Hand-over note, visit to a builder of small three-axis mills

His customers want to cut five faces of a part in one clamping. He needs a two-axis tilting rotary table that bolts to the mill's bed: a platter that turns without end, and a tilt of at least 100 degrees each way from level. He takes 300 a year.

The bed is 200 mm deep and has three 12 mm T-slots at 50 mm pitch, for M10 bolts; the tilt axis runs along them. Along the slots the table may be 550 mm long, loose leads not counted. The level platter face may stand 235 mm over the bed. Two people lift it on, so 40 kg at most.

His fixtures have a 25 mm spigot, 15 mm long, and eight M6 screws on a 125 mm circle. Fixture and work measure up to 130 mm across and 80 mm high and weigh up to 15 kg, with the centre of mass at most 50 mm over the face and 20 mm off the middle. They must pass the whole tilt. Cutting forces reach 400 N in any direction, up to 50 mm over the face and anywhere across the fixture. Both axes stand still in heavy cuts and must not rock when the force reverses. Between cuts they turn at 30 rpm or more. The platter must run true within 0.05 mm.

The mill's cabinet has two spare 230 V drives for servo motors with absolute encoders, up to 400 W at 3000 rpm: 60 mm flange, 50 mm pilot, four M5 on 70 mm, 14 mm keyed shaft. A 24 V brake output is there. If power fails, the tilt must hold the work.

Flood coolant and chips hit everything: IP54.

The maker turns, mills, grinds and assembles in house; around him are foundries for sand, investment and die casting, forges, welders, sheet metal shops, spinners, plastics moulders, hardeners, platers, coaters and the usual dealers in drives and bearings.

**Design reasoning**

**What a cut asks of the two axes**

The platter face will stand 81 mm over the tilt axis (decision 3). A force 50 mm over the face and 65 mm off the middle then has a lever of √(131² + 65²) = 146 mm, so 400 N makes 58.5 N m. Tilted to about 90 degrees, 15 kg of work, 20 mm off the middle, adds 147 N × √(131² + 20²) mm = 19.5 N m. The tilt must hold 78 N m, and an estimated 3 N m more for platter and drive, which sit mostly above the axis: 81 N m in all. The platter must hold 400 × 0.065 + 147 × 0.02 = 29 N m.

**Decisions**

1. **A cradle between two pedestals.** A single-sided arm leaves one end open, but a cut at the fixture's edge then acts about 200 mm from the only bearing, and one narrow foot takes all the bending. A second pedestal turns that moment into a pair of forces on bearings 247 mm apart. It also gives the platter motor's leads a way out along the tilt axis.

2. **The same strain wave unit on both axes, 80 to 1.** A 400 W motor at 3000 rpm gives 1.27 N m. Without a gear it cannot hold 81 N m. A worm can, but its wear opens play that a reversing cut will find. A strain wave gear has no backlash and lies in line with its motor. Holding needs 81 / 1.27 = 64 to 1 or more; 30 rpm allows 100 at most. At 80 the tilt holds 1.27 × 80 = 102 N m and turns at 37.5 rpm. The gear is rated for 63 N m running and 137 N m repeated peak, so the heaviest cut lies between the two.

3. **The platter motor hangs in the cradle's pot, and sets every height.** From its flange to the bottom cap there is 79 mm. A 200 W motor, 73 mm long, fits and holds 0.64 × 80 = 51 N m. A braked 400 W motor, 119 mm long, would push the pot's floor 46 mm down and the platter face to about 249 mm, over the limit. So only the tilt motor is 400 W with a brake.

4. **The pot just swings clear.** Its bottom edge is bevelled by 10 mm and sweeps a radius of 105.6 mm. The base lies 108 mm under the axis, which leaves 2.4 mm. A square corner would sweep 112 mm and strike. The nuts of the bed bolts beside and beyond the cradle are sunk in stepped slots. Under the motor cover the slot is plain, so the nut stands on top, where a spanner reaches it.

5. **One crossed roller bearing per unit, 80 × 120 × 16.** A spaced pair of ball bearings would add height to the lever. On the platter the worst moment is about 60 N m. The load is 2 × 60 / 0.099 + 547 N = 1.76 kN, against a rating of 42.1 kN. Hub and case are ground so that each ring is nipped by 0.06 mm.

6. **The tail bearing floats.** The drive unit fixes the cradle along the axis. Between its end faces the aluminium cradle is 174 mm long and grows 174 × 11e-6 × 20 = 0.04 mm more than the steel base for 20 K, so the 6007 bearing slides in its bore.

7. **Friction, with help where the circle is small.** Eight M4 screws on 30 mm clamp the flexspline. At 3.5 kN each and a friction of 0.15 they hold 8 × 3500 × 0.015 × 0.15 = 63 N m, too little. A diamond-coated shim in the joint raises the friction. The cut needs 81 / 420 = 0.19, the stop's 160 N m 0.38; the shim's maker has yet to confirm that. Platter and tilt ring sit on an 80 mm spigot with eight M6 on 56 mm, which hold about 250 N m on plain steel.

8. **Ring and flange join cradle and drive.** The ring's screws can only be reached from the cradle's side, the neck's only from the drive's side. So the ring goes on the hub, the flange on the cradle, and ten M5 join them last. These stand in two rows of five at the sides, where the round pot leaves a key 33 mm or more; above and below it leaves 17.5 mm.

9. **Leads twist; they do not slide.** A slip ring is needless for a limited tilt. The leads wind round the platter motor and leave through the hollow tail journal. Over 400 and 360 mm of free length, 112 degrees makes 280 and 311 degrees a metre.

10. **Two limits of travel.** The control stops at 110 degrees. At 112 a steel pin meets an acetal pad, which is estimated to crush at about 160 N m and is then renewed.

11. **One end is located, the other is fitted.** Two dowels place the drive pedestal. The tail pedestal has none: it is clocked to the axis on a 1 mm shim ground to suit, so the two castings need no matched height.

12. **Coolant is kept from the seals first.** The platter's skirt overhangs the raised bearing retainer. Behind it come lip seals on both hubs and the journal, and twelve O-rings.

13. **Aluminium castings on a steel base.** The three castings hold roughly 2 dm³. In iron they would add some 9 kg to an estimated 33 kg and break the limit.

**Making 300 a year**

- Pedestals and cradle: sand cast A356. Die casting tools are out of proportion at this number. The pedestals get 1 degree of draft, 3 mm of machining stock and 2.5 mm inside corners.
- Base plate: C45 flat bar, milled and ground; the slots end round.
- Hubs, tilt ring, platter, centre plate and tail journal: turned 42CrMo4. The seal tracks are induction hardened and ground.
- Gear cases, retainers, lock rings, clamps and shaft caps: turned C45. Seats that must agree are cut in one chucking.
- Tilt flange, lids and motor adapters: turned 6061-T6.
- Motor cover: spun from 2.5 mm aluminium, its mouth bored for the O-ring.
- Tail shim and stop pads: laser cut. Cable guide: turned acetal.
- Bought: motors, gear sets, bearings, seals, O-rings, friction shims, dowels, keys, circlip, screws, washers, glands, clips with their post, and plugs.

**Assembly**

1. Build bearing, lock ring and flexspline on each hub. Fit circular spline, hub and retainer in the case, then the motor with its wave generator. Run the closed unit in.
2. Screw flange and journal to the cradle, and lower the platter unit in. Clip and wind its leads from below; close the pot.
3. Fit the tilt unit and ring in the drive pedestal; dowel and screw that to the base.
4. Slide the cradle into the ring and screw it on. Clock the journal and grind the shim.
5. Slide the tail pedestal on; fit bearing and circlip. Swing the cradle so that the foot finds its place, then tighten.
6. Fit platter, centre plate, covers and glands, and the plugs last.

**Check against the brief**

- Tilt 100 degrees each way: met, 110. Endless platter: met.
- Fixture 130 × 80 mm through the tilt: met. At 110 degrees it passes the base's edge by 8 mm and the bed by 13 mm.
- Cutting load: met for holding at the platter, 29 of 51 N m. In tilt the motor gives 102 N m for 81, but the shim's friction is still to be confirmed, and the motor's heat under its closed cover to be worked out. The load exceeds the tilt gear's running rating of 63 N m, so full cuts while tilting are not covered.
- 30 rpm: met, 37.5.
- No rocking: not shown. The gear has no backlash; its wind-up is to be worked out and tested. So is the play of the tail bearing, which has no preload and may need one.
- Run-out 0.05 mm: to be tested.
- Length: met, 498 of 550 mm over base and gland. Bed depth: met, the base is 165 of 200 mm deep. Face height: met, 210 of 235 mm.
- Mass 40 kg: estimated at 33 kg, to be weighed.
- Bed slots, fixture and motor interfaces: met, with 11 mm slots over all three T-slots, eight M6 on 125 mm, and 50 mm pilots with M5 on 70 mm. The 15 mm spigot centres over its last 9 mm, since the bore begins 6 mm under the face.
- Tilt holds without power: work and cradle ask 22.5 / 80 = 0.28 N m of the motor's brake; to be tested.
- IP54: to be tested.
- 300 a year: the processes suit it; not costed.

**Weak spots still open**

- The platter has no brake. Off-centre work can sink slowly if the cradle stands tilted without power, so it is parked level. A power cut can still catch it tilted: unless gear and motor prove to hold 2.9 N m, the platter needs a brake.
- Fixtures over 145 mm across need a shorter tilt.
- The twisting leads need a life test.
- A chip thicker than 2.4 mm on the base can catch the pot. The axis must rise, for which the face has 25 mm in hand, or the pot needs a chip guard.

design.py (build123d, millimetres) builds the pieces and their assembly, and ends with product, the parts list, where each made piece names the folder of its shop programs. Its other words: bodies: what moves as one, the first standing still; joins: how the copies of a body hold; joints: a tree, each at 0 in the pose drawn; holds_by: the pair that keeps a setting, or hand, or load; stops: copies that meet at the end of a range; couples: gears, screws, belts and cables; order: each copy with the way it comes from, and how far; show: about six seconds of the product at work; stands: false if it is held, hung or bolted down; mounted: what a wall, door or bench holds; carries: the load of its use; yearly: how many are made in a year; spec: the ratings, loads, sizes and flows of such a product; harnesses: wires and cables with their ends, holds and runs, cut to length. Part 1 of 2:

FILE: design.py
"""Two-axis tilting rotary table: a cradle between two pedestals, and one strain wave drive unit on each axis."""
from collections import namedtuple
from math import asin, cos, degrees, dist, radians, sin, tan

from build123d import *


# Fits and standard holes
FIT, SLIP = 0.02, 0.05  # come off the shaft at a spigot, and at a large or milled one
GAP = 0.5  # between a turning and a standing face
NIP = 0.06  # clamps each ring of a roller bearing and presses the split one shut; the hub is ground to suit its bearing, the case to suit bearing and retainer
DRAFT, STOCK, BLEND = 1, 3, 2.5  # castings: degrees, machining stock, inside corners
CLEAR = {3: 3.4, 4: 4.5, 5: 5.5, 6: 6.6, 25: 25.5}
HEAD = {3: 6.8, 5: 10, 6: 11}  # countersink for M3, counterbores for M5 and M6
PITCH = {3: 0.5, 4: 0.7, 5: 0.8, 6: 1, 25: 1.5}
THIN_CORD, CORD, THICK_CORD, LEAD_IN = 1.5, 2, 3, 1  # O-rings and their lead-ins
GROOVE = {THIN_CORD: (2, 1.2), CORD: (2.7, 1.5), THICK_CORD: (4, 2.55)}  # width and depth, for 15 to 25 % of squeeze
TAP_ROOM, CONE = 2.5, 0.18  # pitches drilled beyond a blind thread; a drill's point, as a share of its diameter
DOWEL_D, DOWEL_L = 6, 16
DOWEL_SLOT = (8, DOWEL_D + FIT)  # a foot's second dowel stands in a slot that points at the first, so their distance is free
BREAK = 0.4  # cut edges that a hand meets

# Blind threads as (size, depth)
FOOT_TAP, NECK_TAP, FIXTURE_TAP, HUB_TAP = (6, 15), (6, 16.5), (6, 14), (6, 10.5)
MOUNT_TAP, RETAINER_TAP, JOURNAL_TAP = (5, 15.5), (5, 11), (5, 11.5)
COVER_TAP, PORT_TAP, CUP_TAP, POST_TAP = (4, 10), (4, 8), (4, 9), (4, 9.5)
TAIL_TAP, CAP_TAP, PLATE_TAP, LOCK_TAP = (3, 8), (3, 6.5), (3, 6), (3, 8)

# Base plate; its slots take M10 bolts from 12 mm T-slots
BASE_X, BASE_L, BASE_W, BASE_T, BASE_CORNER, BASE_EDGE = -20, 395, 165, 21, 7, 0.6
SLOT_W, STEP_W, STEP_Z, SLOT_IN, SLOT_PITCH = 11, 23, 8, 37.5, 100
TENON_D = 12  # two reamed holes under the tilt axis take pins that locate in a T-slot
AXIS_Z, TILT = 129, 112  # the control stops at 110 degrees, the stop pin at 112

# Pedestals, drawn with z along the tilt axis; foot, leg, rib and screws are (across, along)
SOLE, TAIL_SHIM = BASE_T - AXIS_Z, 1  # the tail has no dowels: it is clocked to the tilt axis on a shim that is ground to suit
Stand = namedtuple("Stand", "x sole foot leg rib screws dowels")
DRIVE = Stand(-147, SOLE, (158, 62), (124, 26), (30, 54), (138, 46), (-50, 50))
TAIL = Stand(118, SOLE + TAIL_SHIM, (97, 62), (64, 26), (32, 55), (82, 46), ())
FOOT_T, FOOT_CORNER, WASHER_T = 18, 4, 1.6
SEAT_T, SEAT_D, SEAT_H, SEAT_OFF = 16, 46, 4, 12
DRIVE_D, DRIVE_NOSE, DRIVE_SEAM, DRIVE_REAR, DRIVE_ROOM = 164, 161, -27, -45, 130
TAIL_D, TAIL_FRONT, TAIL_REAR = 94, -27.5, 27.5
COVER_D, COVER_T, COVER_L, COVER_R, COVER_SCREW, COVER_ANGLES = 163, 2.5, 120, 6, 5, (0, 90, 180)
COVER_MOUTH, COVER_STEP, COVER_CONE = 160.4, 9, 2.6  # the mouth and its screw holes pass clear over the O-ring; a 15 degree cone leads it in
COVER_BORE, COVER_LAND, COVER_GROOVE = 159, 20, DRIVE_REAR + 4  # the O-ring lies behind the screws
COVER_SPIGOT, COVER_NOSE, SPIGOT_STEP = COVER_MOUTH - 0.2, COVER_BORE - 0.4, DRIVE_SEAM - COVER_STEP + GAP
PRY_ANGLES, PRY_L, PRY_W, PRY_DEPTH = (60, 240), 18, 10, 2  # notches to lever the cover off
PRY_R = (COVER_SPIGOT + PRY_W + GAP) / 2
COVER_GLAND = 52  # the tilt motor's leads leave behind the axis

# Drive unit, the same on both axes; z = 0 is the front of its bearing
XR_D, XR_OD, XR_B, XR_PITCH, XR_VEE = 80, 120, 16, 99, 4.31  # crossed roller bearing
TRACK_D, SEAL_OD, SEAL_W, SHOULDER_D = 90, 110, 8, 106
CASE_D, CASE_FRONT, CASE_SEAT, PILOT_D, FLOOR_D, FLOOR_T, CASE_GROOVE = 144, 3, -20, 100, 62, 7, -23.5
CASE_PCD, SHELF_T, RETAINER_T, RETAINER_SINK = 130, 21, 11, 5
RETAINER_GROOVE, RIM_GROOVE = 2, 5  # one O-ring keeps the grease from the screws, the other the coolant from the case's seat
MOUNT_ANGLES = [a + b for a in range(0, 360, 90) for b in (30, 60)]
SPLINE_Z, SPLINE_D, SPLINE_W, SPLINE_PCD = -23.5, 85, 10, 75  # strain wave cup set, size 25
RATIO, TEETH_D, CUP_L, BOSS_D, BOSS_T, BOSS_BORE, BOSS_PCD, WAVE_HUB = 80, 63.5, 21.8, 40, 5.3, 20, 30, 5.2
CUP_Z, CASE_REAR = SPLINE_Z + CUP_L, SPLINE_Z - SPLINE_W - FLOOR_T
HUB_FRONT, HUB_ROOM, HUB_PCD, HUB_BORE_Z, UNDERSIDE, SHIM_T = 15, 66, 56, 7, 12, 0.15  # no hole goes through the hub; platter and tilt ring sit on its spigot
HUB_SEAT, HUB_REAR, TRACK_L = CUP_Z + SHIM_T, NIP - XR_B, UNDERSIDE - GAP
LOCK_T, LOCK_PCD, LOCK_SCREWS = 3, 74, 12  # the lock ring clamps the bearing's inner ring on the hub
CLAMP_T, CLAMP_L, CLAMP_ROOM = 3, 16, 12
MOTOR_SQ, MOTOR_PILOT, MOTOR_PCD, MOTOR_FLANGE, SHAFT_D, SHAFT_L = 60, 50, 70, 7.5, 14, 30  # servo 60, keyed shaft
TILT_MOTOR_L, PLATTER_MOTOR_L = 119, 73
OUTLET_X, OUTLET_Y, POWER_OUTLET, ENCODER_OUTLET = -10, 33, 26, 14  # the last two from the motor's rear
KEY_W, KEY_L, KEY_Z, SHAFT_TAP, WAVE_OFF = 5, 12, 13.5, 12.5, 6
MOTOR_Z = SPLINE_Z - SPLINE_W - WAVE_HUB - WAVE_OFF
ADAPTER_D, ADAPTER_T, ADAPTER_SPIGOT = 82, CASE_REAR - MOTOR_Z, 6
CAP_D, CAP_T, CAP_FLANGE, WAVE_PCD, WAVE_SCREWS = 20, 3, 35, 28, 4  # the cap is screwed to the cam and onto the shaft's end, and so holds the cam both ways
CAP_DEPTH = MOTOR_Z + SHAFT_L - SPLINE_Z
CAP_L = CAP_DEPTH + CAP_T
POST_R, POST_ANGLE, POST_L, POST_STUD, POST_AF = 45.5, 30, 40, 8, 7  # a post on the platter's case carries the clips of its leads
HUB_SCREWS, HUB_START, MOTOR_SCREWS, MOTOR_START = 8, 22.5, 4, 45
SPLINE_SCREWS, CUP_SCREWS, RETAINER_SCREWS, RETAINER_HOLES = 12, 8, 4, 12

# Tilt ring and flange
FLANGE_X, FLANGE_D, FLANGE_T, FLANGE_BORE, FLANGE_PCD, FLANGE_SINK = -94, 156, 12, 70, 132, 6.5
FLANGE_ANGLES = [side + 22.5 * k for side in (0, 180) for k in range(-2, 3)]  # where a key passes the pot
RING_D, RING_W, RING_FLOOR = 160, 14.5, 20
RING_FRONT = RING_FLOOR + FLANGE_T
TILT_X = FLANGE_X - RING_FRONT
DRIVE_FRONT, DRIVE_SEAT = FLANGE_X - RING_W - GAP - DRIVE.x, TILT_X + CASE_SEAT - DRIVE.x

# Cradle and platter
POT_D, POT_ROOM, POT_TOP, POT_EDGE, POT_BEVEL, POT_FLOOR = 153, 136, 182, 0.6, 10, 13
POT_BOTTOM = 47
NECK_D, NECK_PCD, NECK_SPIGOT, NECK_BLEND, PORT_X = 103, 86, 4, 3, -86
NECK_ROOM, NECK_DROP, NECK_REACH, PORT_DEPTH = 50, 11, 91, 34  # the neck's hollow is blind, and passes under the case's O-ring
TAIL_NECK_D, TAIL_NECK_X, TAIL_BLEND, CABLE_BORE = 90, 80, 7, 30
SKIRT_D, SKIRT_L = 145, 3  # the retainer stands above the pot's rim, inside the platter's skirt
PLATTER_Z = POT_TOP + SKIRT_L - RETAINER_T
POT_SEAT = PLATTER_Z + CASE_SEAT
PLATTER_D, PLATTER_T, PLATTER_PCD, PLATTER_ANGLE, CENTRE_D, CENTRE_DEPTH = 150, 27, 125, 17, 25, 17
PLATTER_TOP, PLATTER_SINK = UNDERSIDE - SKIRT_L + PLATTER_T, 14
PLATE_D, PLATE_T, PLATE_PCD, PLATE_ANGLE = 100, 6, 75, 49
PLATE_BORE, PLATE_PLAY, PLATE_DROP = 26, 0.2, 0.1  # the plate is only a cover: fixtures stand and centre on the platter itself
PLATTER_HOLES, PLATE_SCREWS = 8, 4

# Tail journal, on bearing 6007 and a 40 x 62 x 7 seal
JOURNAL_D, JOURNAL_T, JOURNAL_PILOT, JOURNAL_SPIGOT, JOURNAL_BORE, JOURNAL_PCD, JOURNAL_SINK = 92, 10, 36, 6, 25, 58, 6
JOURNAL_ANGLES = [side + a for side in (0, 180) for a in (-36, 0, 36)]
TAIL_TRACK, TAIL_SEAL_W, BALL_D, BALL_OD, BALL_B, BALL_Z = 40, 7, 35, 62, 14, 26
BALL_SEAT = BALL_D + 0.01  # k5
CLIP_D, CLIP_T, CLIP_SLOT, CLIP_Z, JOURNAL_L = 33, 1.5, 1.6, BALL_Z + BALL_B, 46
WEEP_D, WEEP_Z, WEEP_ANGLE = 3, -17, -60  # drains and vents the room between seal and bearing
STOP_R, STOP_D, STOP_L, STOP_IN, STOP_W, STOP_DEPTH = 39.5, 8, 30, 24.5, 8.6, 5.5
# An acetal pad is screwed into each end of the stop groove. In an overrun it crushes at about 160 N m, under the gear's momentary peak
PAD_W, PAD_T, PAD_ARC, POCKET_D, POCKET_R = 8.2, 5, 25, 12, 37.5
PAD_NOSE = TILT + 2 * degrees(asin((STOP_D + PAD_W) / 4 / STOP_R))
STOP_ARC = PAD_NOSE + PAD_ARC
GUIDE_D, GUIDE_BORE, GUIDE_COLLAR = JOURNAL_PILOT - 1, 20, 2  # its collar is shut in under the journal
JOURNAL_SEAT = JOURNAL_SPIGOT + GUIDE_COLLAR + GAP

# Lids: flange and spigot diameters, screws
Lid = namedtuple("Lid", "d spigot pcd screws")
TAIL_LID, POT_LID = Lid(82, BALL_OD, 74, 4), Lid(118, 96, 107, 6)
LID_T, LID_L, LID_GROOVE, LID_PLAY = 3, 10, -6.5, 0.6
JACK_ANGLES = (90, 270)  # two M4 jacking threads draw the bottom cap
GLAND_D, GLAND_AF, GLAND_RING, GLAND_HEX, GLAND_H, INSERT_D, INSERT_Z, INSERT_L = 25, 30, 1, 16, 26, 18, 6, 12  # M25 x 1.5
POWER_OFFSET, SIGNAL_OFFSET, POWER_HOLE, SIGNAL_HOLE = 3, -4.5, 7, 4
BAND_W, BAND_T, BAND_ARM, BAND_END, POWER_CLIP = 10, 1.2, 11, 16, 6.4  # nylon P-clips, drawn as closed on their leads


def section(corners):
    """The half section of a turned piece, from corners (diameter, z) or (diameter, z, chamfer)."""
    plain, points = [(c[0] / 2, c[1]) for c in corners], []
    for k, (corner, p) in enumerate(zip(corners, plain)):
        if len(corner) == 2:
            points.append(p)
        else:
            for q in plain[k - 1], plain[(k + 1) % len(plain)]:
                points.append(tuple(a + (b - a) * corner[2] / dist(p, q) for a, b in zip(p, q)))
    return points


def turned(corners):
    with BuildPart() as piece:
        with BuildSketch(Plane.XZ):
            Polygon(*section(corners), align=None)
        revolve(axis=Axis.Z)
    return piece.part


def tube(inner, outer, z0, z1):
    return turned([(inner, z1), (outer, z1), (outer, z0), (inner, z0)])


def circle(pcd, angles, z=0, start=0):
    """Places on a bolt circle: at the given angles, or so many evenly spaced."""
    if isinstance(angles, int):
        angles = [360 * k / angles for k in range(angles)]
    return [(pcd / 2 * cos(radians(start + a)), pcd / 2 * sin(radians(start + a)), z) for a in angles]


def tapped(m, depth):
    """A blind thread going down from z = 0, in its deeper tap drill hole."""
    core, floor = m - PITCH[m], -depth - TAP_ROOM * PITCH[m]
    return turned([(0, 0), (m, 0), (m, -depth), (core, -depth), (core, floor), (0, floor - CONE * core)])


def reamed(d, depth):
    """A blind reamed hole going down from z = 0."""
    return turned([(0, 0), (d, 0), (d, -depth), (0, -depth - CONE * d)])


def lead_in(d, size=LEAD_IN):
    """The chamfer of a bore that a seal passes or a hand meets, going down from z = 0."""
    return turned([(0, 0), (d + 2 * size, 0), (d, -size), (0, -size)])


def ring_groove(bore, z, cord=CORD):
    width, depth = GROOVE[cord]
    return tube(bore - 2 * depth, bore + 1, z - width / 2, z + width / 2)


def along_x(x, y=0, z=AXIS_Z):
    """A place whose z runs toward the tail and whose y points up."""
    return Plane((x, y, z), x_dir=(0, 1, 0), z_dir=(1, 0, 0)).location


FLIP, UP = Rot(0, 180, 0), Rot(-90, 0, 0)
PORT = Pos(PORT_X, -NECK_D / 2, AXIS_Z) * Rot(90, 0, 0)
POCKETS = circle(2 * POCKET_R, (STOP_ARC, -STOP_ARC), start=-90)
POST = Rot(0, 0, POST_ANGLE) * Pos(POST_R, 0, CASE_REAR) * Rot(180, 0, 0)
WEEP = Rot(0, 0, WEEP_ANGLE) * Pos(TAIL_D / 2 + 1, 0, WEEP_Z) * Rot(0, 90, 0)
MIN = (Align.CENTER, Align.CENTER, Align.MIN)
MAX = (Align.CENTER, Align.CENTER, Align.MAX)

# Half sections of the turned pieces: from the front face over the outside, and back through the bore
CASE = [(XR_OD, CASE_FRONT, 0.5), (CASE_D - 0.2, CASE_FRONT, 0.5), (CASE_D - 0.2, CASE_SEAT, 0.5), (PILOT_D - SLIP, CASE_SEAT),
        (PILOT_D - SLIP, CASE_REAR, 1), (FLOOR_D, CASE_REAR, 0.8), (FLOOR_D, SPLINE_Z - SPLINE_W), (SPLINE_D, SPLINE_Z - SPLINE_W),
        (SPLINE_D, CASE_SEAT, 0.5), (TRACK_D + 2, CASE_SEAT), (TRACK_D + 2, -XR_B - 1), (SHOULDER_D, -XR_B - 1), (SHOULDER_D, NIP - XR_B), (XR_OD, NIP - XR_B)]
RETAINER = [(SEAL_OD, RETAINER_T, 0.5), (CASE_D - 0.2, RETAINER_T, 0.5), (CASE_D - 0.2, CASE_FRONT, 0.3), (XR_OD - FIT, CASE_FRONT),
            (XR_OD - FIT, 0, 0.3), (SHOULDER_D, 0), (SHOULDER_D, RETAINER_T - SEAL_W - 0.5), (SEAL_OD, RETAINER_T - SEAL_W - 0.5)]
HUB = [(0, HUB_FRONT), (XR_D - FIT, HUB_FRONT, 0.5), (XR_D - FIT, TRACK_L), (TRACK_D, TRACK_L, 1), (TRACK_D, 0, 0.5), (XR_D - FIT, 0), (XR_D - FIT, HUB_REAR, 0.5),
       (HUB_ROOM, HUB_REAR, 0.5), (HUB_ROOM, CUP_Z + 1), (BOSS_D, CUP_Z + 1), (BOSS_D, HUB_SEAT), (BOSS_BORE, HUB_SEAT, 0.5), (BOSS_BORE, HUB_BORE_Z), (0, HUB_BORE_Z)]
LOCK = [(HUB_ROOM, 0, 0.3), (TRACK_D, 0, 0.3), (TRACK_D, -LOCK_T, 0.3), (HUB_ROOM, -LOCK_T, 0.3)]
CLAMP = [(0, CLAMP_L), (BOSS_BORE - FIT, CLAMP_L, 0.5), (BOSS_BORE - FIT, CLAMP_T), (BOSS_D, CLAMP_T, 0.4), (BOSS_D, 0, 0.4), (CLAMP_ROOM, 0),
         (CLAMP_ROOM, CLAMP_ROOM / 2), (0, CLAMP_ROOM / 2)]  # its spigot centres the cup on the hub
SOCKET = [(XR_D, UNDERSIDE, 0.5), (XR_D, HUB_FRONT), (0, HUB_FRONT)]  # takes the hub's spigot
RING = [(FLANGE_D, RING_FRONT, 0.4), (RING_D, RING_FRONT, 0.6), (RING_D, RING_FRONT - RING_W, 0.6), (CASE_D - 2 * GAP, RING_FRONT - RING_W),
        (CASE_D - 2 * GAP, UNDERSIDE, 0.5), *SOCKET, (0, RING_FLOOR), (FLANGE_D, RING_FLOOR)]
PLATTER = [(PLATE_D, PLATTER_TOP, 0.3), (PLATTER_D, PLATTER_TOP, 0.6), (PLATTER_D, UNDERSIDE - SKIRT_L, 0.6), (SKIRT_D, UNDERSIDE - SKIRT_L, 0.3), (SKIRT_D, UNDERSIDE),
           *SOCKET, (0, PLATTER_TOP - CENTRE_DEPTH), (CENTRE_D, PLATTER_TOP - CENTRE_DEPTH), (CENTRE_D, PLATTER_TOP - PLATE_T, 0.3), (PLATE_D, PLATTER_TOP - PLATE_T)]
PLATE = [(PLATE_BORE, 0, 0.3), (PLATE_D - PLATE_PLAY, 0, 0.3), (PLATE_D - PLATE_PLAY, PLATE_DROP - PLATE_T, 0.5),
         (PLATE_BORE, PLATE_DROP - PLATE_T, 2)]  # the chamfer underneath is a lip to lift it by
FLANGE = [(FLANGE_BORE, 0, 0.5), (FLANGE_D - SLIP, 0, 0.4), (FLANGE_D - SLIP, -FLANGE_T, 0.6), (FLANGE_BORE, -FLANGE_T, 0.5)]
ADAPTER = [(MOTOR_PILOT, ADAPTER_SPIGOT, 0.4), (FLOOR_D - FIT, ADAPTER_SPIGOT, 0.5), (FLOOR_D - FIT, 0), (ADAPTER_D, 0, 0.4),
           (ADAPTER_D, -ADAPTER_T, 0.4), (MOTOR_PILOT, -ADAPTER_T, 0.4)]
CAP = [(CLEAR[5], CAP_L), (CAP_D, CAP_L, 0.5), (CAP_D, CAP_T), (CAP_FLANGE, CAP_T, 0.3), (CAP_FLANGE, 0, 0.3), (SHAFT_D + SLIP, 0, 0.3),
       (SHAFT_D + SLIP, CAP_DEPTH), (CLEAR[5], CAP_DEPTH)]
MOUTH = [(COVER_MOUTH, 0), (COVER_MOUTH, -COVER_STEP), (COVER_BORE, -COVER_STEP - COVER_CONE), (COVER_BORE, -COVER_LAND), (COVER_BORE - 3, -COVER_LAND - 1.5)]
JOURNAL = [(JOURNAL_BORE, JOURNAL_L, 0.5), (BALL_SEAT, JOURNAL_L, 1), (BALL_SEAT, BALL_Z), (TAIL_TRACK, BALL_Z, 1), (TAIL_TRACK, JOURNAL_T),
           (JOURNAL_D, JOURNAL_T, 0.6), (JOURNAL_D, 0, 0.6), (JOURNAL_PILOT - FIT, 0), (JOURNAL_PILOT - FIT, -JOURNAL_SPIGOT, 0.6), (JOURNAL_BORE, -JOURNAL_SPIGOT, 0.5)]
GUIDE = [(GUIDE_BORE, JOURNAL_L + JOURNAL_SPIGOT, 1), (JOURNAL_BORE + 0.1, JOURNAL_L + JOURNAL_SPIGOT, 0.6), (JOURNAL_BORE + 0.1, 0),
         (GUIDE_D, 0), (GUIDE_D, -GUIDE_COLLAR, 0.4), (GUIDE_BORE, -GUIDE_COLLAR, 1.5)]


def lid_outside(lid):
    return [(lid.d - LID_PLAY, 0, 0.3), (lid.d - LID_PLAY, -LID_T, 0.3), (lid.spigot - 0.1, -LID_T), (lid.spigot - 0.1, -LID_L, 0.6)]


TAIL_COVER = [(GLAND_D, 0), *lid_outside(TAIL_LID), (GLAND_D, -LID_L)]
BOTTOM_CAP = [(0, 0), *lid_outside(POT_LID), (POT_LID.spigot - 10, -LID_L, 0.5), (POT_LID.spigot - 10, -LID_T), (0, -LID_T)]

# Bolt slots as (x, y of the closed end, the way out), and the holes under the feet
SLOTS = [(BASE_X + i * SLOT_PITCH / 2, j * (BASE_W / 2 - SLOT_IN), 90 * j) for i in (-1, 1) for j in (-1, 1)] + [
    (BASE_X + i * (BASE_L / 2 - SLOT_IN), 0, 90 - 90 * i) for i in (-1, 1)]
STEPPED = [slot for slot in SLOTS if slot[2] != 180]  # under the motor cover the nut stands on top, where a spanner swings
FOOT_SCREWS = [(s.x + i * s.screws[1] / 2, j * s.screws[0] / 2) for s in (DRIVE, TAIL) for i in (-1, 1) for j in (-1, 1)]
DOWELS, TENONS = [(DRIVE.x, y) for y in DRIVE.dowels], [(s.x, 0) for s in (DRIVE, TAIL)]
DOWEL_HOLE = DOWEL_L / 2 + 2


def make_base():
    with BuildPart() as base:
        with BuildSketch() as plan:
            with Locations((BASE_X, 0)):
                Rectangle(BASE_L, BASE_W)
            chamfer(plan.vertices(), BASE_CORNER)
        extrude(amount=BASE_T)
        chamfer(base.faces().sort_by(Axis.Z)[0].edges(), BREAK)
        for width, floor, slots in (SLOT_W, 0, SLOTS), (STEP_W, STEP_Z, STEPPED):
            with BuildSketch(Plane.XY.offset(floor)):
                for x, y, way in slots:
                    with Locations(Location((x, y), way) * Pos(SLOT_IN, 0)):
                        SlotCenterToCenter(2 * SLOT_IN, width)
                        RegularPolygon(width / 2 + BREAK, 4)  # breaks the two corners of its mouth
            extrude(amount=BASE_T, mode=Mode.SUBTRACT)
        chamfer(base.faces().sort_by(Axis.Z)[-1].edges(), BASE_EDGE)
        with Locations(*[(*p, BASE_T) for p in FOOT_SCREWS]):
            add(tapped(*FOOT_TAP), mode=Mode.SUBTRACT)
        with Locations(*[(*p, BASE_T) for p in DOWELS]):
            add(reamed(DOWEL_D - FIT, DOWEL_HOLE), mode=Mode.SUBTRACT)
        with Locations(*TENONS):
            Hole(TENON_D / 2)
    return base.part


def make_tail_shim():
    with BuildPart() as shim:
        with BuildSketch() as plan:
            Rectangle(TAIL.foot[1] - 2, TAIL.foot[0] - 2)
            chamfer(plan.vertices(), FOOT_CORNER)
            with GridLocations(TAIL.screws[1], TAIL.screws[0], 2, 2):
                Circle(CLEAR[6] / 2, mode=Mode.SUBTRACT)
        extrude(amount=TAIL_SHIM)
    return shim.part


def inside_corners(part):
    normals = {}
    for face in part.faces():
        for edge in face.edges():
            normals.setdefault(edge, []).append(face.normal_at(edge @ 0.5))
    return [e for e, n in normals.items() if len(n) == 2 and n[0].dot(n[1]) < 0.95 and part.is_inside(e @ 0.5 + (n[0] - n[1]) * 0.05)]


def casting(stand, barrel):
    """A pedestal as cast: foot, leg and rib under its barrel, all drafted from the parting at z = 0."""
    with BuildPart() as cast:
        with BuildSketch():
            with Locations((0, SOLE + FOOT_T)):
                Rectangle(stand.foot[0], SOLE + FOOT_T - stand.sole + STOCK + GAP, align=(Align.CENTER, Align.MAX))
        extrude(amount=stand.foot[1] / 2, taper=DRAFT, both=True)
        chamfer(cast.edges().filter_by(Axis.Y).group_by(lambda e: abs(e.center().Z))[-1], FOOT_CORNER)
        for across, along in stand.leg, stand.rib:
            with BuildSketch():
                Rectangle(across, -SOLE - FOOT_T / 2, align=(Align.CENTER, Align.MAX))
            extrude(amount=along / 2, taper=DRAFT, both=True)
        add(barrel)
        fillet(inside_corners(cast.part), BLEND)
    return cast.part


def machine_foot(piece, stand):
    """Sole, screw seats, screw holes, and the dowels' hole and slot."""
    with BuildPart() as foot:
        add(piece)
        split(bisect_by=Plane.ZX.offset(stand.sole))
        for i in (-1, 1):
            for j in (-1, 1):
                x, z = i * stand.screws[0] / 2, j * stand.screws[1] / 2
                with Locations(Pos(x, SOLE, z) * UP):
                    Cylinder(CLEAR[6] / 2, FOOT_T, align=MIN, mode=Mode.SUBTRACT)
                with Locations(Pos(x + i * SEAT_OFF, SOLE + SEAT_T, z + j * SEAT_OFF) * UP):  # spot face under each head
                    Cylinder(SEAT_D / 2, SEAT_H, align=MIN, mode=Mode.SUBTRACT)
        if stand.dowels:
            hole, slot = [Pos(x, stand.sole, 0) * UP * FLIP for x in stand.dowels]
            add(hole * reamed(DOWEL_D, DOWEL_HOLE), mode=Mode.SUBTRACT)
            with BuildSketch(Plane(slot)):
                SlotOverall(*DOWEL_SLOT)
            extrude(amount=-DOWEL_HOLE, mode=Mode.SUBTRACT)
    return foot.part


def drive_casting():
    front, rear, slope = DRIVE_FRONT + STOCK, DRIVE_REAR - STOCK, tan(radians(1.5 * DRAFT))
    r, bore, pilot, room = DRIVE_D / 2, CASE_D / 2 - STOCK, PILOT_D / 2 - STOCK, DRIVE_ROOM / 2
    seat, back = DRIVE_SEAT + STOCK, DRIVE_SEAT - SHELF_T
    with BuildPart() as barrel:
        with BuildSketch(Plane.XZ):
            with BuildLine():
                TangentArc((r, 0), (DRIVE_NOSE / 2, front), tangent=(-slope, 1))
                Polyline((DRIVE_NOSE / 2, front), (0, front), (0, rear), (r + rear * tan(radians(DRAFT)), rear), (r, 0))
            make_face()
        revolve(axis=Axis.Z)
    with BuildPart() as cast:
        add(casting(DRIVE, barrel.part))
        with BuildSketch(Plane.XZ) as hollow:
            Polygon((0, front), (bore, front), (bore - (front - seat) * slope, seat), (pilot, seat), (pilot - seat * slope, 0),
                    (pilot - (seat + back) * slope, back), (room, back), (room + (back - rear) * slope, rear), (0, rear), align=None)
            fillet(hollow.vertices().filter_by(lambda v: v.X > pilot + 5 and rear < v.Y < front), 3)
        revolve(axis=Axis.Z, mode=Mode.SUBTRACT)
    return cast.part


def cover_screws(z, d=COVER_D):
    return [Rot(0, 0, a) * Pos(d / 2, 0, z) * Rot(0, 90, 0) for a in COVER_ANGLES]


def make_drive_pedestal():
    with BuildPart() as pedestal:
        add(machine_foot(drive_casting(), DRIVE))
        split(bisect_by=Plane.XY.offset(DRIVE_FRONT), keep=Keep.BOTTOM)
        split(bisect_by=Plane.XY.offset(DRIVE_REAR))
        with Locations((0, 0, DRIVE_FRONT)):
            CounterBoreHole(PILOT_D / 2, CASE_D / 2, DRIVE_FRONT - DRIVE_SEAT)
            add(lead_in(CASE_D), mode=Mode.SUBTRACT)
        add(Pos(0, 0, DRIVE_SEAT) * lead_in(PILOT_D), mode=Mode.SUBTRACT)
        add(tube(COVER_SPIGOT, DRIVE_D + 4 * BLEND, DRIVE_REAR, DRIVE_SEAM), mode=Mode.SUBTRACT)
        add(tube(COVER_NOSE, DRIVE_D, DRIVE_REAR, SPIGOT_STEP), mode=Mode.SUBTRACT)
        add(ring_groove(COVER_BORE, COVER_GROOVE, THICK_CORD), mode=Mode.SUBTRACT)
        with BuildSketch(Plane.XY.offset(DRIVE_SEAM)):
            for angle in PRY_ANGLES:
                with Locations(Rot(0, 0, angle) * Pos(PRY_R, 0)):
                    SlotOverall(PRY_L, PRY_W, rotation=90)
        extrude(amount=PRY_DEPTH, mode=Mode.SUBTRACT)
        with Locations(*circle(CASE_PCD, MOUNT_ANGLES, DRIVE_SEAT)):
            add(tapped(*MOUNT_TAP), mode=Mode.SUBTRACT)
        with Locations(*cover_screws(DRIVE_SEAM - COVER_SCREW, COVER_SPIGOT)):
            add(tapped(*COVER_TAP), mode=Mode.SUBTRACT)
    return pedestal.part


def tail_casting():
    front, rear, slope = TAIL_FRONT - STOCK, TAIL_REAR + STOCK, 2 * tan(radians(DRAFT))
    bore = BALL_OD - 2 * STOCK - 1
    with BuildPart() as cast:
        add(casting(TAIL, turned([(0, rear), (TAIL_D - rear * slope, rear), (TAIL_D, 0), (TAIL_D + front * slope, front), (0, front)])))
        add(turned([(0, rear), (bore + 1.5 * rear * slope, rear), (bore, 0), (bore - 1.5 * front * slope, front), (0, front)]), mode=Mode.SUBTRACT)
    return cast.part


def make_tail_pedestal():
    with BuildPart() as pedestal:
        add(machine_foot(tail_casting(), TAIL))
        for z in TAIL_REAR, TAIL_FRONT - 2 * STOCK:
            add(tube(0, TAIL_D + 4 * BLEND, z, z + 2 * STOCK), mode=Mode.SUBTRACT)
        with Locations((0, 0, TAIL_REAR)):
            CounterBoreHole(BALL_OD / 2, TAIL_LID.d / 2, LID_T)
        with Locations(Pos(0, 0, TAIL_REAR - LID_T), Pos(0, 0, TAIL_FRONT) * FLIP):
            add(lead_in(BALL_OD), mode=Mode.SUBTRACT)
        with Locations(*circle(TAIL_LID.pcd, TAIL_LID.screws, TAIL_REAR - LID_T)):
            add(tapped(*TAIL_TAP), mode=Mode.SUBTRACT)
        with Locations(Pos(0, -STOP_R, TAIL_FRONT) * FLIP):
            add(reamed(STOP_D - FIT, STOP_IN), mode=Mode.SUBTRACT)  # stop pin
        with Locations(WEEP):
            Hole(WEEP_D / 2, TAIL_D / 4)
    return pedestal.part


def cradle_body(stock=0):
    """The pot with its two necks, solid; stock lengthens all four ends."""
    top, bottom = POT_TOP + stock, POT_BOTTOM - stock
    with BuildPart() as body:
        add(turned([(0, top + 20), (POT_D, top + 20), (POT_D, POT_BOTTOM + POT_BEVEL), (POT_D - 2 * (POT_BEVEL + stock), bottom), (0, bottom)]))
        for d, end, blend in (NECK_D, FLANGE_X - NECK_SPIGOT - stock, NECK_BLEND), (TAIL_NECK_D, TAIL_NECK_X + stock, TAIL_BLEND):
            with Locations(along_x(end / 2)):
                Cylinder(d / 2, abs(end))
            fillet(body.edges(Select.NEW), blend)
        split(bisect_by=Plane.XY.offset(top), keep=Keep.BOTTOM)
    return body.part


def cradle_room():
    """What the core leaves hollow."""
    with BuildPart() as room:
        with BuildSketch(Plane.XZ) as half:
            with Locations((0, POT_BOTTOM + POT_FLOOR)):
                Rectangle(POT_ROOM / 2, POT_SEAT - SHELF_T - POT_BOTTOM - POT_FLOOR, align=Align.MIN)
            fillet(half.vertices().group_by(Axis.X)[-1], 5)
        revolve(axis=Axis.Z)
        with Locations(along_x(0, 0, AXIS_Z - NECK_DROP)):
            Cylinder(NECK_ROOM / 2, NECK_REACH, align=MAX)
        fillet(room.faces().sort_by(Axis.X)[0].edges(), BLEND)
    return room.part


def make_cradle():
    with BuildPart() as cradle:
        add(cradle_body())
        chamfer(cradle.faces().sort_by(Axis.Z)[-1].edges(), POT_EDGE)
        add(cradle_room(), mode=Mode.SUBTRACT)
        with Locations((0, 0, POT_TOP)):
            CounterBoreHole(PILOT_D / 2, CASE_D / 2, POT_TOP - POT_SEAT, POT_TOP - AXIS_Z)
            add(lead_in(CASE_D), mode=Mode.SUBTRACT)
        add(Pos(0, 0, POT_SEAT) * lead_in(PILOT_D), mode=Mode.SUBTRACT)
        with Locations(*circle(CASE_PCD, MOUNT_ANGLES, POT_SEAT)):
            add(tapped(*MOUNT_TAP), mode=Mode.SUBTRACT)
        with Locations(Pos(0, 0, POT_BOTTOM) * FLIP):
            CounterBoreHole(POT_LID.spigot / 2, POT_LID.d / 2, LID_T, 2 * POT_FLOOR)
            add(Pos(0, 0, -LID_T) * lead_in(POT_LID.spigot), mode=Mode.SUBTRACT)
            with Locations(*circle(POT_LID.pcd, POT_LID.screws, -LID_T)):
                add(tapped(*CAP_TAP), mode=Mode.SUBTRACT)
        with Locations(along_x(FLANGE_X) * FLIP):
            add(tube(FLANGE_BORE - SLIP, NECK_D + 1, 0, NECK_SPIGOT), mode=Mode.SUBTRACT)
            with Locations(*circle(NECK_PCD, HUB_SCREWS, start=HUB_START)):
                add(tapped(*NECK_TAP), mode=Mode.SUBTRACT)
        with Locations(along_x(TAIL_NECK_X)):
            CounterBoreHole(CABLE_BORE / 2, JOURNAL_PILOT / 2, JOURNAL_SEAT, TAIL_NECK_X / 2)
            add(lead_in(JOURNAL_PILOT), mode=Mode.SUBTRACT)
            with Locations(*circle(JOURNAL_PCD, JOURNAL_ANGLES)):
                add(tapped(*JOURNAL_TAP), mode=Mode.SUBTRACT)
        with Locations(PORT):  # leak test port
            add(tapped(*PORT_TAP), mode=Mode.SUBTRACT)
            Cylinder((4 - PITCH[4]) / 2, PORT_DEPTH, align=MAX, mode=Mode.SUBTRACT)
    return cradle.part


def make_motor_cover():
    with BuildPart() as cover:
        Cylinder(COVER_D / 2, COVER_L, align=MAX)
        fillet(cover.edges().sort_by(Axis.Z)[0], COVER_R)
        offset(amount=-COVER_T, openings=cover.faces().sort_by(Axis.Z)[-1])
        add(turned([(0, 0), *MOUTH, (0, MOUTH[-1][1])]), mode=Mode.SUBTRACT)
        with Locations(*cover_screws(-COVER_SCREW)):
            Hole(CLEAR[4] / 2, 2 * COVER_T)
        with Locations((COVER_GLAND, 0, 0)):
            Hole(CLEAR[GLAND_D] / 2)
    return cover.part


def make_gear_case():
    with BuildPart() as case:
        add(turned(CASE))
        add(ring_groove(PILOT_D, CASE_GROOVE), mode=Mode.SUBTRACT)
        with Locations(*circle(CASE_PCD, MOUNT_ANGLES)):
            Hole(CLEAR[5] / 2)
        with Locations(*circle(CASE_PCD, RETAINER_SCREWS, CASE_FRONT)):
            add(tapped(*RETAINER_TAP), mode=Mode.SUBTRACT)
        with PolarLocations(SPLINE_PCD / 2, SPLINE_SCREWS):
            Hole(4 / 2)  # M4
        with PolarLocations(MOTOR_PCD / 2, MOTOR_SCREWS, MOTOR_START):
            Hole(5 / 2)  # M5
        with Locations(POST):
            add(tapped(*POST_TAP), mode=Mode.SUBTRACT)
    return case.part


def make_retainer():
    with BuildPart() as retainer:
        add(turned(RETAINER))
        add(ring_groove(XR_OD, RETAINER_GROOVE, THIN_CORD), mode=Mode.SUBTRACT)
        add(ring_groove(CASE_D, RIM_GROOVE, THIN_CORD), mode=Mode.SUBTRACT)
        with Locations(*circle(CASE_PCD, RETAINER_HOLES, RETAINER_T)):
            CounterBoreHole(CLEAR[5] / 2, HEAD[5] / 2, RETAINER_SINK)
    return retainer.part


def make_hub():
    with BuildPart() as hub:
        add(turned(HUB))
        with Locations(*circle(HUB_PCD, HUB_SCREWS, HUB_FRONT, HUB_START)):
            add(tapped(*HUB_TAP), mode=Mode.SUBTRACT)
        with Locations((HUB_PCD / 2, 0, HUB_FRONT)):
            add(reamed(DOWEL_D - FIT, DOWEL_HOLE), mode=Mode.SUBTRACT)
        for pcd, count, z, tap in (BOSS_PCD, CUP_SCREWS, HUB_SEAT, CUP_TAP), (LOCK_PCD, LOCK_SCREWS, HUB_REAR, LOCK_TAP):
            with Locations(*[Pos(p) * FLIP for p in circle(pcd, count, z)]):
                add(tapped(*tap), mode=Mode.SUBTRACT)
    return hub.part


def make_lock_ring():
    with BuildPart() as ring:
        add(turned(LOCK))
        with Locations(Pos(0, 0, -LOCK_T) * FLIP), PolarLocations(LOCK_PCD / 2, LOCK_SCREWS):
            CounterSinkHole(CLEAR[3] / 2, HEAD[3] / 2, counter_sink_angle=90)
    return ring.part


def make_cup_clamp():
    with BuildPart() as clamp:
        add(turned(CLAMP))
        with PolarLocations(BOSS_PCD / 2, CUP_SCREWS):
            Hole(CLEAR[4] / 2)
    return clamp.part


def make_motor_adapter():
    with BuildPart() as adapter:
        add(turned(ADAPTER))
        add(ring_groove(FLOOR_D, ADAPTER_SPIGOT / 2), mode=Mode.SUBTRACT)
        with PolarLocations(MOTOR_PCD / 2, MOTOR_SCREWS, MOTOR_START):
            Hole(CLEAR[5] / 2)
    return adapter.part


def make_shaft_cap():
    with BuildPart() as cap:
        add(turned(CAP))
        with PolarLocations(WAVE_PCD / 2, WAVE_SCREWS):
            Hole(CLEAR[3] / 2)
    return cap.part


def make_tilt_ring():
    with BuildPart() as ring:
        add(turned(RING))
        with PolarLocations(HUB_PCD / 2, HUB_SCREWS, HUB_START):
            Hole(CLEAR[6] / 2)
        with Locations((HUB_PCD / 2, 0)):
            Hole(DOWEL_D / 2)
        with Locations(*circle(FLANGE_PCD, FLANGE_ANGLES)):
            Hole(5 / 2)  # M5
    return ring.part


def make_tilt_flange():
    with BuildPart() as flange:
        add(turned(FLANGE))
        with Locations(*circle(FLANGE_PCD, FLANGE_ANGLES)):
            CounterBoreHole(CLEAR[5] / 2, HEAD[5] / 2, FLANGE_SINK)
        with Locations(Pos(0, 0, -FLANGE_T) * FLIP):
            with PolarLocations(NECK_PCD / 2, HUB_SCREWS, HUB_START):
                CounterBoreHole(CLEAR[6] / 2, HEAD[6] / 2, FLANGE_SINK)
    return flange.part


def make_platter():
    with BuildPart() as platter:
        add(turned(PLATTER))
        with Locations(*circle(PLATTER_PCD, PLATTER_HOLES, PLATTER_TOP, PLATTER_ANGLE)):
            add(tapped(*FIXTURE_TAP), mode=Mode.SUBTRACT)
            add(lead_in(FIXTURE_TAP[0], BREAK), mode=Mode.SUBTRACT)
        with Locations(*circle(HUB_PCD, HUB_SCREWS, PLATTER_TOP, HUB_START)):
            CounterBoreHole(CLEAR[6] / 2, HEAD[6] / 2, PLATTER_SINK)
        with Locations((0, -HUB_PCD / 2)):
            Hole(DOWEL_D / 2)
        with Locations(*circle(PLATE_PCD, PLATE_SCREWS, PLATTER_TOP - PLATE_T, PLATE_ANGLE)):
            add(tapped(*PLATE_TAP), mode=Mode.SUBTRACT)
    return platter.part


def make_centre_plate():
    with BuildPart() as plate:
        add(turned(PLATE))
        with PolarLocations(PLATE_PCD / 2, PLATE_SCREWS, PLATE_ANGLE):
            CounterSinkHole(CLEAR[3] / 2, HEAD[3] / 2, counter_sink_angle=90)
    return plate.part


def make_tail_journal():
    with BuildPart() as journal:
        add(turned(JOURNAL))
        add(tube(CLIP_D, BALL_D + 1, CLIP_Z, CLIP_Z + CLIP_SLOT), mode=Mode.SUBTRACT)  # DIN 471
        add(ring_groove(JOURNAL_PILOT, -JOURNAL_SPIGOT / 2), mode=Mode.SUBTRACT)
        with Locations(*circle(JOURNAL_PCD, JOURNAL_ANGLES, JOURNAL_T)):
            CounterBoreHole(CLEAR[5] / 2, HEAD[5] / 2, JOURNAL_SINK)
        with BuildSketch(Plane.XY.offset(JOURNAL_T)):  # the stop pin runs in this groove
            with BuildLine(mode=Mode.PRIVATE):
                arc = CenterArc((0, 0), STOP_R, -90 - STOP_ARC, 2 * STOP_ARC)
            SlotArc(arc, STOP_W)
            with Locations(*POCKETS):
                Circle(POCKET_D / 2)
        extrude(amount=-STOP_DEPTH, mode=Mode.SUBTRACT)
        with Locations(*POCKETS):
            Hole(3 / 2)  # M3
    return journal.part


def make_stop_pad():
    with BuildPart() as pad:
        with BuildSketch():
            with BuildLine(mode=Mode.PRIVATE):
                arc = CenterArc((0, 0), STOP_R, PAD_NOSE - 90, PAD_ARC)
            SlotArc(arc, PAD_W)
            with Locations(POCKETS[0]):
                Circle((POCKET_D - STOP_W + PAD_W) / 2)
        extrude(amount=PAD_T)
        with Locations(POCKETS[0]), Locations(Pos(0, 0, PAD_T), FLIP):  # from both sides, so that it fits either end
            CounterSinkHole(CLEAR[3] / 2, HEAD[3] / 2, counter_sink_angle=90)
    return pad.part


def make_cable_guide():
    return turned(GUIDE)


def make_tail_cover():
    with BuildPart() as cover:
        add(turned(TAIL_COVER))
        add(ring_groove(TAIL_LID.spigot, LID_GROOVE), mode=Mode.SUBTRACT)
        with PolarLocations(TAIL_LID.pcd / 2, TAIL_LID.screws):
            Hole(CLEAR[3] / 2)
    return cover.part


def make_bottom_cap():
    with BuildPart() as cap:
        add(turned(BOTTOM_CAP))
        add(ring_groove(POT_LID.spigot, LID_GROOVE), mode=Mode.SUBTRACT)
        with PolarLocations(POT_LID.pcd / 2, POT_LID.screws):
            CounterSinkHole(CLEAR[3] / 2, HEAD[3] / 2, counter_sink_angle=90)
        with Locations(*circle(POT_LID.pcd, JACK_ANGLES)):
            Hole(4 / 2)  # M4
    return cap.part


# Bought parts
def make_screw(m, length, kind="cap"):
    """ISO 4762 cap, ISO 7380 button, ISO 10642 sunk and ISO 4026 set screws."""
    top = {"cap": m, "button": 0.55 * m}.get(kind, 0)
    wide = {"cap": 1.5 * m + 1, "button": 1.9 * m, "sunk": 2.24 * m, "set": m}[kind]
    head = {"cap": [(wide, top, m / 10), (wide, 0), (m, 0)], "button": [(wide, top), (wide, 0), (m, 0)], "sunk": [(wide, 0), (m, -0.62 * m)], "set": [(m, 0)]}[kind]
    key = m - 1 if kind == "cap" else m / 2 + 0.5 * (kind != "set")
    with BuildPart() as screw:
        add(turned([(0, top), *head, (m, -length, m / 10), (0, -length)]))
        if kind == "button":
            fillet(screw.edges().sort_by(Axis.Z)[-1], 0.5 * m)
        with BuildSketch(Plane.XY.offset(top)):
            RegularPolygon(key / 2, 6, major_radius=False)
        extrude(amount=-0.55 * m if kind == "cap" else -0.4 * m, mode=Mode.SUBTRACT)
    return screw.part


def make_dowel(d, length):
    return turned([(0, length), (d, length, 0.4), (d, 0, 0.6), (0, 0)])


def make_o_ring(bore, cord=CORD):
    with BuildPart() as ring:
        Torus((bore + cord) / 2 - GROOVE[cord][1], cord / 2)
    return ring.part


def make_post():
    with BuildPart() as post:
        with BuildSketch():
            RegularPolygon(POST_AF / 2, 6, major_radius=False, rotation=30)
        extrude(amount=POST_L)
        add(turned([(0, 0), (3.1, 0), (3.1, -1), (4, -1), (4, -POST_STUD, 0.4), (0, -POST_STUD)]))
        with Locations((0, 0, POST_L)):
            Hole(4 / 2, POST_STUD + 2)  # M4
    return post.part


def make_p_clip(d):
    """The screw stands on the z axis; the flat leg lies on z = 0, and the loop above it."""
    with BuildPart() as clip:
        with BuildSketch(Plane.XZ):
            with Locations((BAND_ARM, 0)):
                Rectangle(BAND_END, 2 * BAND_T, align=(Align.MAX, Align.MIN))
            with Locations((BAND_ARM, d / 2 + BAND_T)):
                Circle(d / 2 + BAND_T)
                Circle(d / 2, mode=Mode.SUBTRACT)
        extrude(amount=BAND_W / 2, both=True)
        fillet(clip.edges().filter_by(Axis.Z).group_by(Axis.X)[0], 4)
        Hole(CLEAR[4] / 2)
    return clip.part


def make_friction_shim():
    with BuildPart() as shim:
        add(tube(BOSS_BORE + 0.2, BOSS_D, 0, SHIM_T))
        with PolarLocations(BOSS_PCD / 2, CUP_SCREWS):
            Hole(CLEAR[4] / 2)
    return shim.part


def make_seal(d, od, w):
    """DIN 3760 type AS: air side on z = 0, a dust lip and a sprung main lip. Lips and casing are drawn as fitted"""
    r, h = d / 2, (od - d) / 2
    ring = [(0.93, 0), (1, 0.1), (1, 0.9), (0.93, 1), (0.76, 1), (0.72, 0.95), (0.72, 0.28)]
    lip = [(0.3, 0.28), (0.25, 0.42), (0.3, 0.56), (0.3, 0.76), (0.36, 0.8), (0.36, 0.88), (0.3, 0.95), (0.23, 0.95), (0, 0.72), (0.205, 0.28), (0.22, 0)]
    with BuildPart() as seal:
        with BuildSketch(Plane.XZ):
            Polygon(*[(r + a * h, b * w) for a, b in ring], *[(r + a * w, b * w) for a, b in lip], align=None)
            Polygon(*[(r + a * w, b * w) for a, b in [(0.25, 0.02), (0.25, 0.2), (0, 0.1), (0, 0.04)]], align=None)
            with Locations((r + 0.34 * w, 0.66 * w)):
                Circle(0.07 * w)
        revolve(axis=Axis.Z)
    return seal.part


def make_roller_outer():
    gap, mid = XR_PITCH + 0.5, XR_B / 2
    ring = turned([(gap, XR_B), (XR_OD, XR_B, 0.8), (XR_OD, 0, 0.8), (gap, 0), (gap, mid - XR_VEE), (gap + 2 * XR_VEE, mid), (gap, mid + XR_VEE)])
    return ring - tube(XR_OD - 0.8, XR_OD + 1, mid - 0.32, mid + 0.32)


def make_roller_inner():
    """The row of rollers is drawn as a ridge"""
    gap, mid = XR_PITCH - 0.5, XR_B / 2
    return turned([(XR_D, XR_B, 0.8), (gap, XR_B), (gap, mid + XR_VEE), (XR_PITCH, mid + XR_VEE), (XR_PITCH + 2 * XR_VEE, mid),
                   (XR_PITCH, mid - XR_VEE), (gap, mid - XR_VEE), (gap, 0), (XR_D, 0, 0.8)])


def make_ball_inner():
    """The row of balls is drawn as a ridge"""
    return turned([(BALL_D, BALL_B, 0.6), (43.6, BALL_B), (43.6, BALL_B - 3), (50, BALL_B / 2), (43.6, 3), (43.6, 0), (BALL_D, 0, 0.6)])


def make_ball_outer():
    return turned([(45, BALL_B), (BALL_OD, BALL_B, 0.6), (BALL_OD, 0, 0.6), (45, 0), (43.8, 3), (50.2, BALL_B / 2), (43.8, BALL_B - 3)])


def make_circlip():
    with BuildPart() as clip:
        with BuildSketch():
            with Locations((0, 0.8)):
                Circle(CLIP_D / 2 + 3.1)
            with Locations((0, -CLIP_D / 2 - 1.5)):
                RectangleRounded(15, 7.5, 2)
                Rectangle(5, 12, mode=Mode.SUBTRACT)
                with Locations((-5, -0.8), (5, -0.8)):
                    Circle(1.25, mode=Mode.SUBTRACT)
            Circle(CLIP_D / 2, mode=Mode.SUBTRACT)
        extrude(amount=CLIP_T)
    return clip.part


def make_circular_spline():
    """162 fine teeth, drawn as a smooth bore"""
    with BuildPart() as ring:
        add(turned([(TEETH_D + 0.1, 0), (SPLINE_D, 0, 0.8), (SPLINE_D, -SPLINE_W, 0.8), (TEETH_D + 0.1, -SPLINE_W)]))
        with PolarLocations(SPLINE_PCD / 2, SPLINE_SCREWS):
            Hole(CLEAR[4] / 2)
    return ring.part


def make_flexspline():
    """160 fine teeth, drawn as a smooth band"""
    wall, inside, rim = TEETH_D - 1.2, TEETH_D - 2.7, 1 - SPLINE_W
    with BuildPart() as cup:
        add(turned([(BOSS_BORE, CUP_L), (BOSS_D, CUP_L), (BOSS_D, CUP_L - 0.4), (wall, CUP_L - 0.4, 2.5), (wall, 1), (TEETH_D - 0.1, 0), (TEETH_D - 0.1, rim),
                    (inside, rim), (inside, CUP_L - 1.1, 2.1), (BOSS_D, CUP_L - 1.1), (BOSS_D, CUP_L - BOSS_T), (BOSS_BORE, CUP_L - BOSS_T)]))
        with PolarLocations(BOSS_PCD / 2, CUP_SCREWS):
            Hole(CLEAR[4] / 2)
    return cup.part


def make_wave_generator():
    """The cam in its thin ball bearing; its ellipse of a few tenths is drawn round"""
    with BuildPart() as cam:
        add(turned([(SHAFT_D, 0), (TEETH_D - 2.9, 0), (TEETH_D - 2.9, 1 - SPLINE_W), (25, 1 - SPLINE_W), (25, -SPLINE_W - WAVE_HUB), (SHAFT_D, -SPLINE_W - WAVE_HUB)]))
        add(tube(49, 56, -SPLINE_W, -SPLINE_W / 2), mode=Mode.SUBTRACT)
        with Locations(*circle(52.5, 23, -SPLINE_W / 2)):
            Sphere(2.2)
        Box(KEY_W, SHAFT_D / 2 + 2.3, 40, align=(Align.CENTER, Align.MIN, Align.CENTER), mode=Mode.SUBTRACT)  # DIN 6885
        with PolarLocations(WAVE_PCD / 2, WAVE_SCREWS):
            Hole(3 / 2, 7)  # M3
    return cam.part


def make_motor(length):
    with BuildPart() as motor:
        Box(MOTOR_SQ, MOTOR_SQ, length, align=MAX)
        chamfer(motor.edges().filter_by(Axis.Z), 3.5)
        with Locations(*circle(MOTOR_PCD, MOTOR_SCREWS, -MOTOR_FLANGE, MOTOR_START)):
            Cylinder(5.5, length, align=MAX, mode=Mode.SUBTRACT)
            Hole(CLEAR[5] / 2)
        Cylinder(MOTOR_PILOT / 2, 3, align=MIN)
        with Locations(*[Pos(OUTLET_X, OUTLET_Y, z - length) * UP for z in (POWER_OUTLET, ENCODER_OUTLET)]):
            Cylinder(5, OUTLET_Y - MOTOR_SQ / 2, align=MAX)  # outlets of the two leads
        Cylinder(8.55, 82, mode=Mode.SUBTRACT)
    return motor.part


def make_key():
    with BuildPart() as key:
        with BuildSketch():
            SlotOverall(KEY_L, KEY_W)
        extrude(amount=KEY_W)
        chamfer(key.edges().filter_by(Plane.XY), 0.3)
    return key.part


KEYWAY = Plane((0, SHAFT_D / 2 - 3, KEY_Z), x_dir=(0, 0, 1), z_dir=(0, 1, 0))  # DIN 6885


def make_motor_shaft():
    with BuildPart() as shaft:
        add(turned([(0, SHAFT_L), (SHAFT_D, SHAFT_L, 0.5), (SHAFT_D, 0), (17, 0), (17, -40), (0, -40)]))
        with BuildSketch(KEYWAY):
            SlotOverall(KEY_L, KEY_W)
        extrude(amount=KEY_W, mode=Mode.SUBTRACT)
        with Locations((0, 0, SHAFT_L)):
            Hole(5 / 2, SHAFT_TAP)  # M5, DIN 332
    return shaft.part

def make_gland():
    with BuildPart() as gland:
        Cylinder(GLAND_AF / 2 - 0.5, GLAND_H, align=MIN)
        fillet(gland.edges().sort_by(Axis.Z)[-1], 6)
        with BuildSketch():
            RegularPolygon(GLAND_AF / 2, 6, major_radius=False, rotation=30)
        extrude(amount=GLAND_HEX)
        Cylinder(GLAND_D / 2, 9, align=MAX)
        add(turned([(0, GLAND_H + 3), (GLAND_AF + 10, GLAND_H + 3), (GLAND_AF + 10, GLAND_HEX - 3), (GLAND_AF - 1, GLAND_HEX), (GLAND_AF - 1, GLAND_H + 1), (0, GLAND_H + 1)]), mode=Mode.SUBTRACT)
        add(tube(GLAND_D, GLAND_AF + 10, 0, GLAND_RING), mode=Mode.SUBTRACT)
        Hole(INSERT_D / 2 - 1.5)
        add(tube(0, INSERT_D, INSERT_Z, INSERT_Z + INSERT_L), mode=Mode.SUBTRACT)
    return gland.part


def make_gland_insert():
    with BuildPart() as insert:
        add(tube(0, INSERT_D, INSERT_Z, INSERT_Z + INSERT_L))
        for y, d in (POWER_OFFSET, POWER_HOLE), (SIGNAL_OFFSET, SIGNAL_HOLE):
            with Locations((0, y)):
                Hole(d / 2)
    return insert.part


def make_gland_nut():
    with BuildPart() as nut:
        with BuildSketch():
            RegularPolygon(16, 6, major_radius=False, rotation=30)
            Circle(GLAND_D / 2, mode=Mode.SUBTRACT)
        extrude(amount=-6)
    return nut.part


def make_power_plug(columns):
    """Two rows of crimp contacts at 4.2 mm; the wires come in at z = 0."""
    with BuildPart() as plug:
        Box(4.2 * columns + 2.4, 10.8, 12, align=MIN)
        Box(4.2 * columns + 1.2, 9.6, 25, align=MIN)
        fillet(plug.edges().filter_by(Axis.Z), 1.5)
        with Locations((-2.1 * columns - 0.5, 0, 17)):
            Box(3, 3.5, 10)  # latch
        with Locations((0, 0, 25)), GridLocations(4.2, 4.2, columns, 2):
            Hole(1.6, 9)
    return plug.part


def make_encoder_plug():
    """Six-pin IEEE 1394 style hood; the cable comes in at z = 0."""
    with BuildPart() as plug:
        with BuildSketch(Plane.YZ):
            Polygon((-6, 0), (6, 0), (6, 11), (7.5, 17), (7.5, 32), (-7.5, 32), (-7.5, 17), (-6, 11), align=None)
        extrude(amount=5, both=True)
        chamfer(plug.edges().filter_by(Axis.X, reverse=True), 1)
        with Locations(*[(x, 0, z) for x in (-5, 5) for z in (4, 14, 24)]):
            Box(1.6, 7, 2, mode=Mode.SUBTRACT)  # grip
    return plug.part


def make_encoder_shell():
    with BuildPart() as shell:
        with BuildSketch(Plane.XY.offset(32)):
            RectangleRounded(6.5, 11, 1.5)
        extrude(amount=9)
        with Locations((0, 0, 41)):
            Box(4.5, 9, 12, mode=Mode.SUBTRACT)
            Box(1.6, 6.5, 6, align=MAX)
    return shell.part


# Places
UNITS = [along_x(TILT_X), Pos(0, 0, PLATTER_Z) * Rot(0, 0, -90)]  # tilt, platter
TABLE = Pos(0, 0, PLATTER_Z)
JOURNAL_AT, FLANGE_AT, COVER_AT = along_x(TAIL_NECK_X), along_x(FLANGE_X), along_x(DRIVE.x + DRIVE_SEAM)
TAIL_X, COVER_X = TAIL.x + TAIL_REAR, DRIVE.x + DRIVE_SEAM - COVER_L
TAIL_LID_AT, POT_LID_AT = along_x(TAIL_X), Pos(0, 0, POT_BOTTOM) * FLIP
GLANDS = [TAIL_LID_AT, along_x(COVER_X, COVER_GLAND) * FLIP]
POWER_PLUG, ENCODER_PLUG = Pos(0, -20, 68) * Rot(42, 0, 0), Pos(0, -30, 51) * Rot(47, 0, 0)
SLEEVE, SLEEVE_L = Pos(0, -1.5, 38) * Rot(26, 0, 0), 10
PAD_AT, PLATE_AT = JOURNAL_AT * Pos(0, 0, JOURNAL_T - STOP_DEPTH), TABLE * Pos(0, 0, PLATTER_TOP - PLATE_DROP)
CLIPS_AT = UNITS[1] * POST * Pos(0, 0, POST_L + 2 * BAND_T)  # the two clips lie back to back on the post's end
CLIPS = [CLIPS_AT * Rot(180, 0, 0), CLIPS_AT]


def on(place, spots, turn=Location()):
    return [place * Pos(p) * turn for p in spots]


def both(spots, turn=Location()):
    """The same places in both drive units."""
    return [p for unit in UNITS for p in on(unit, spots, turn)]
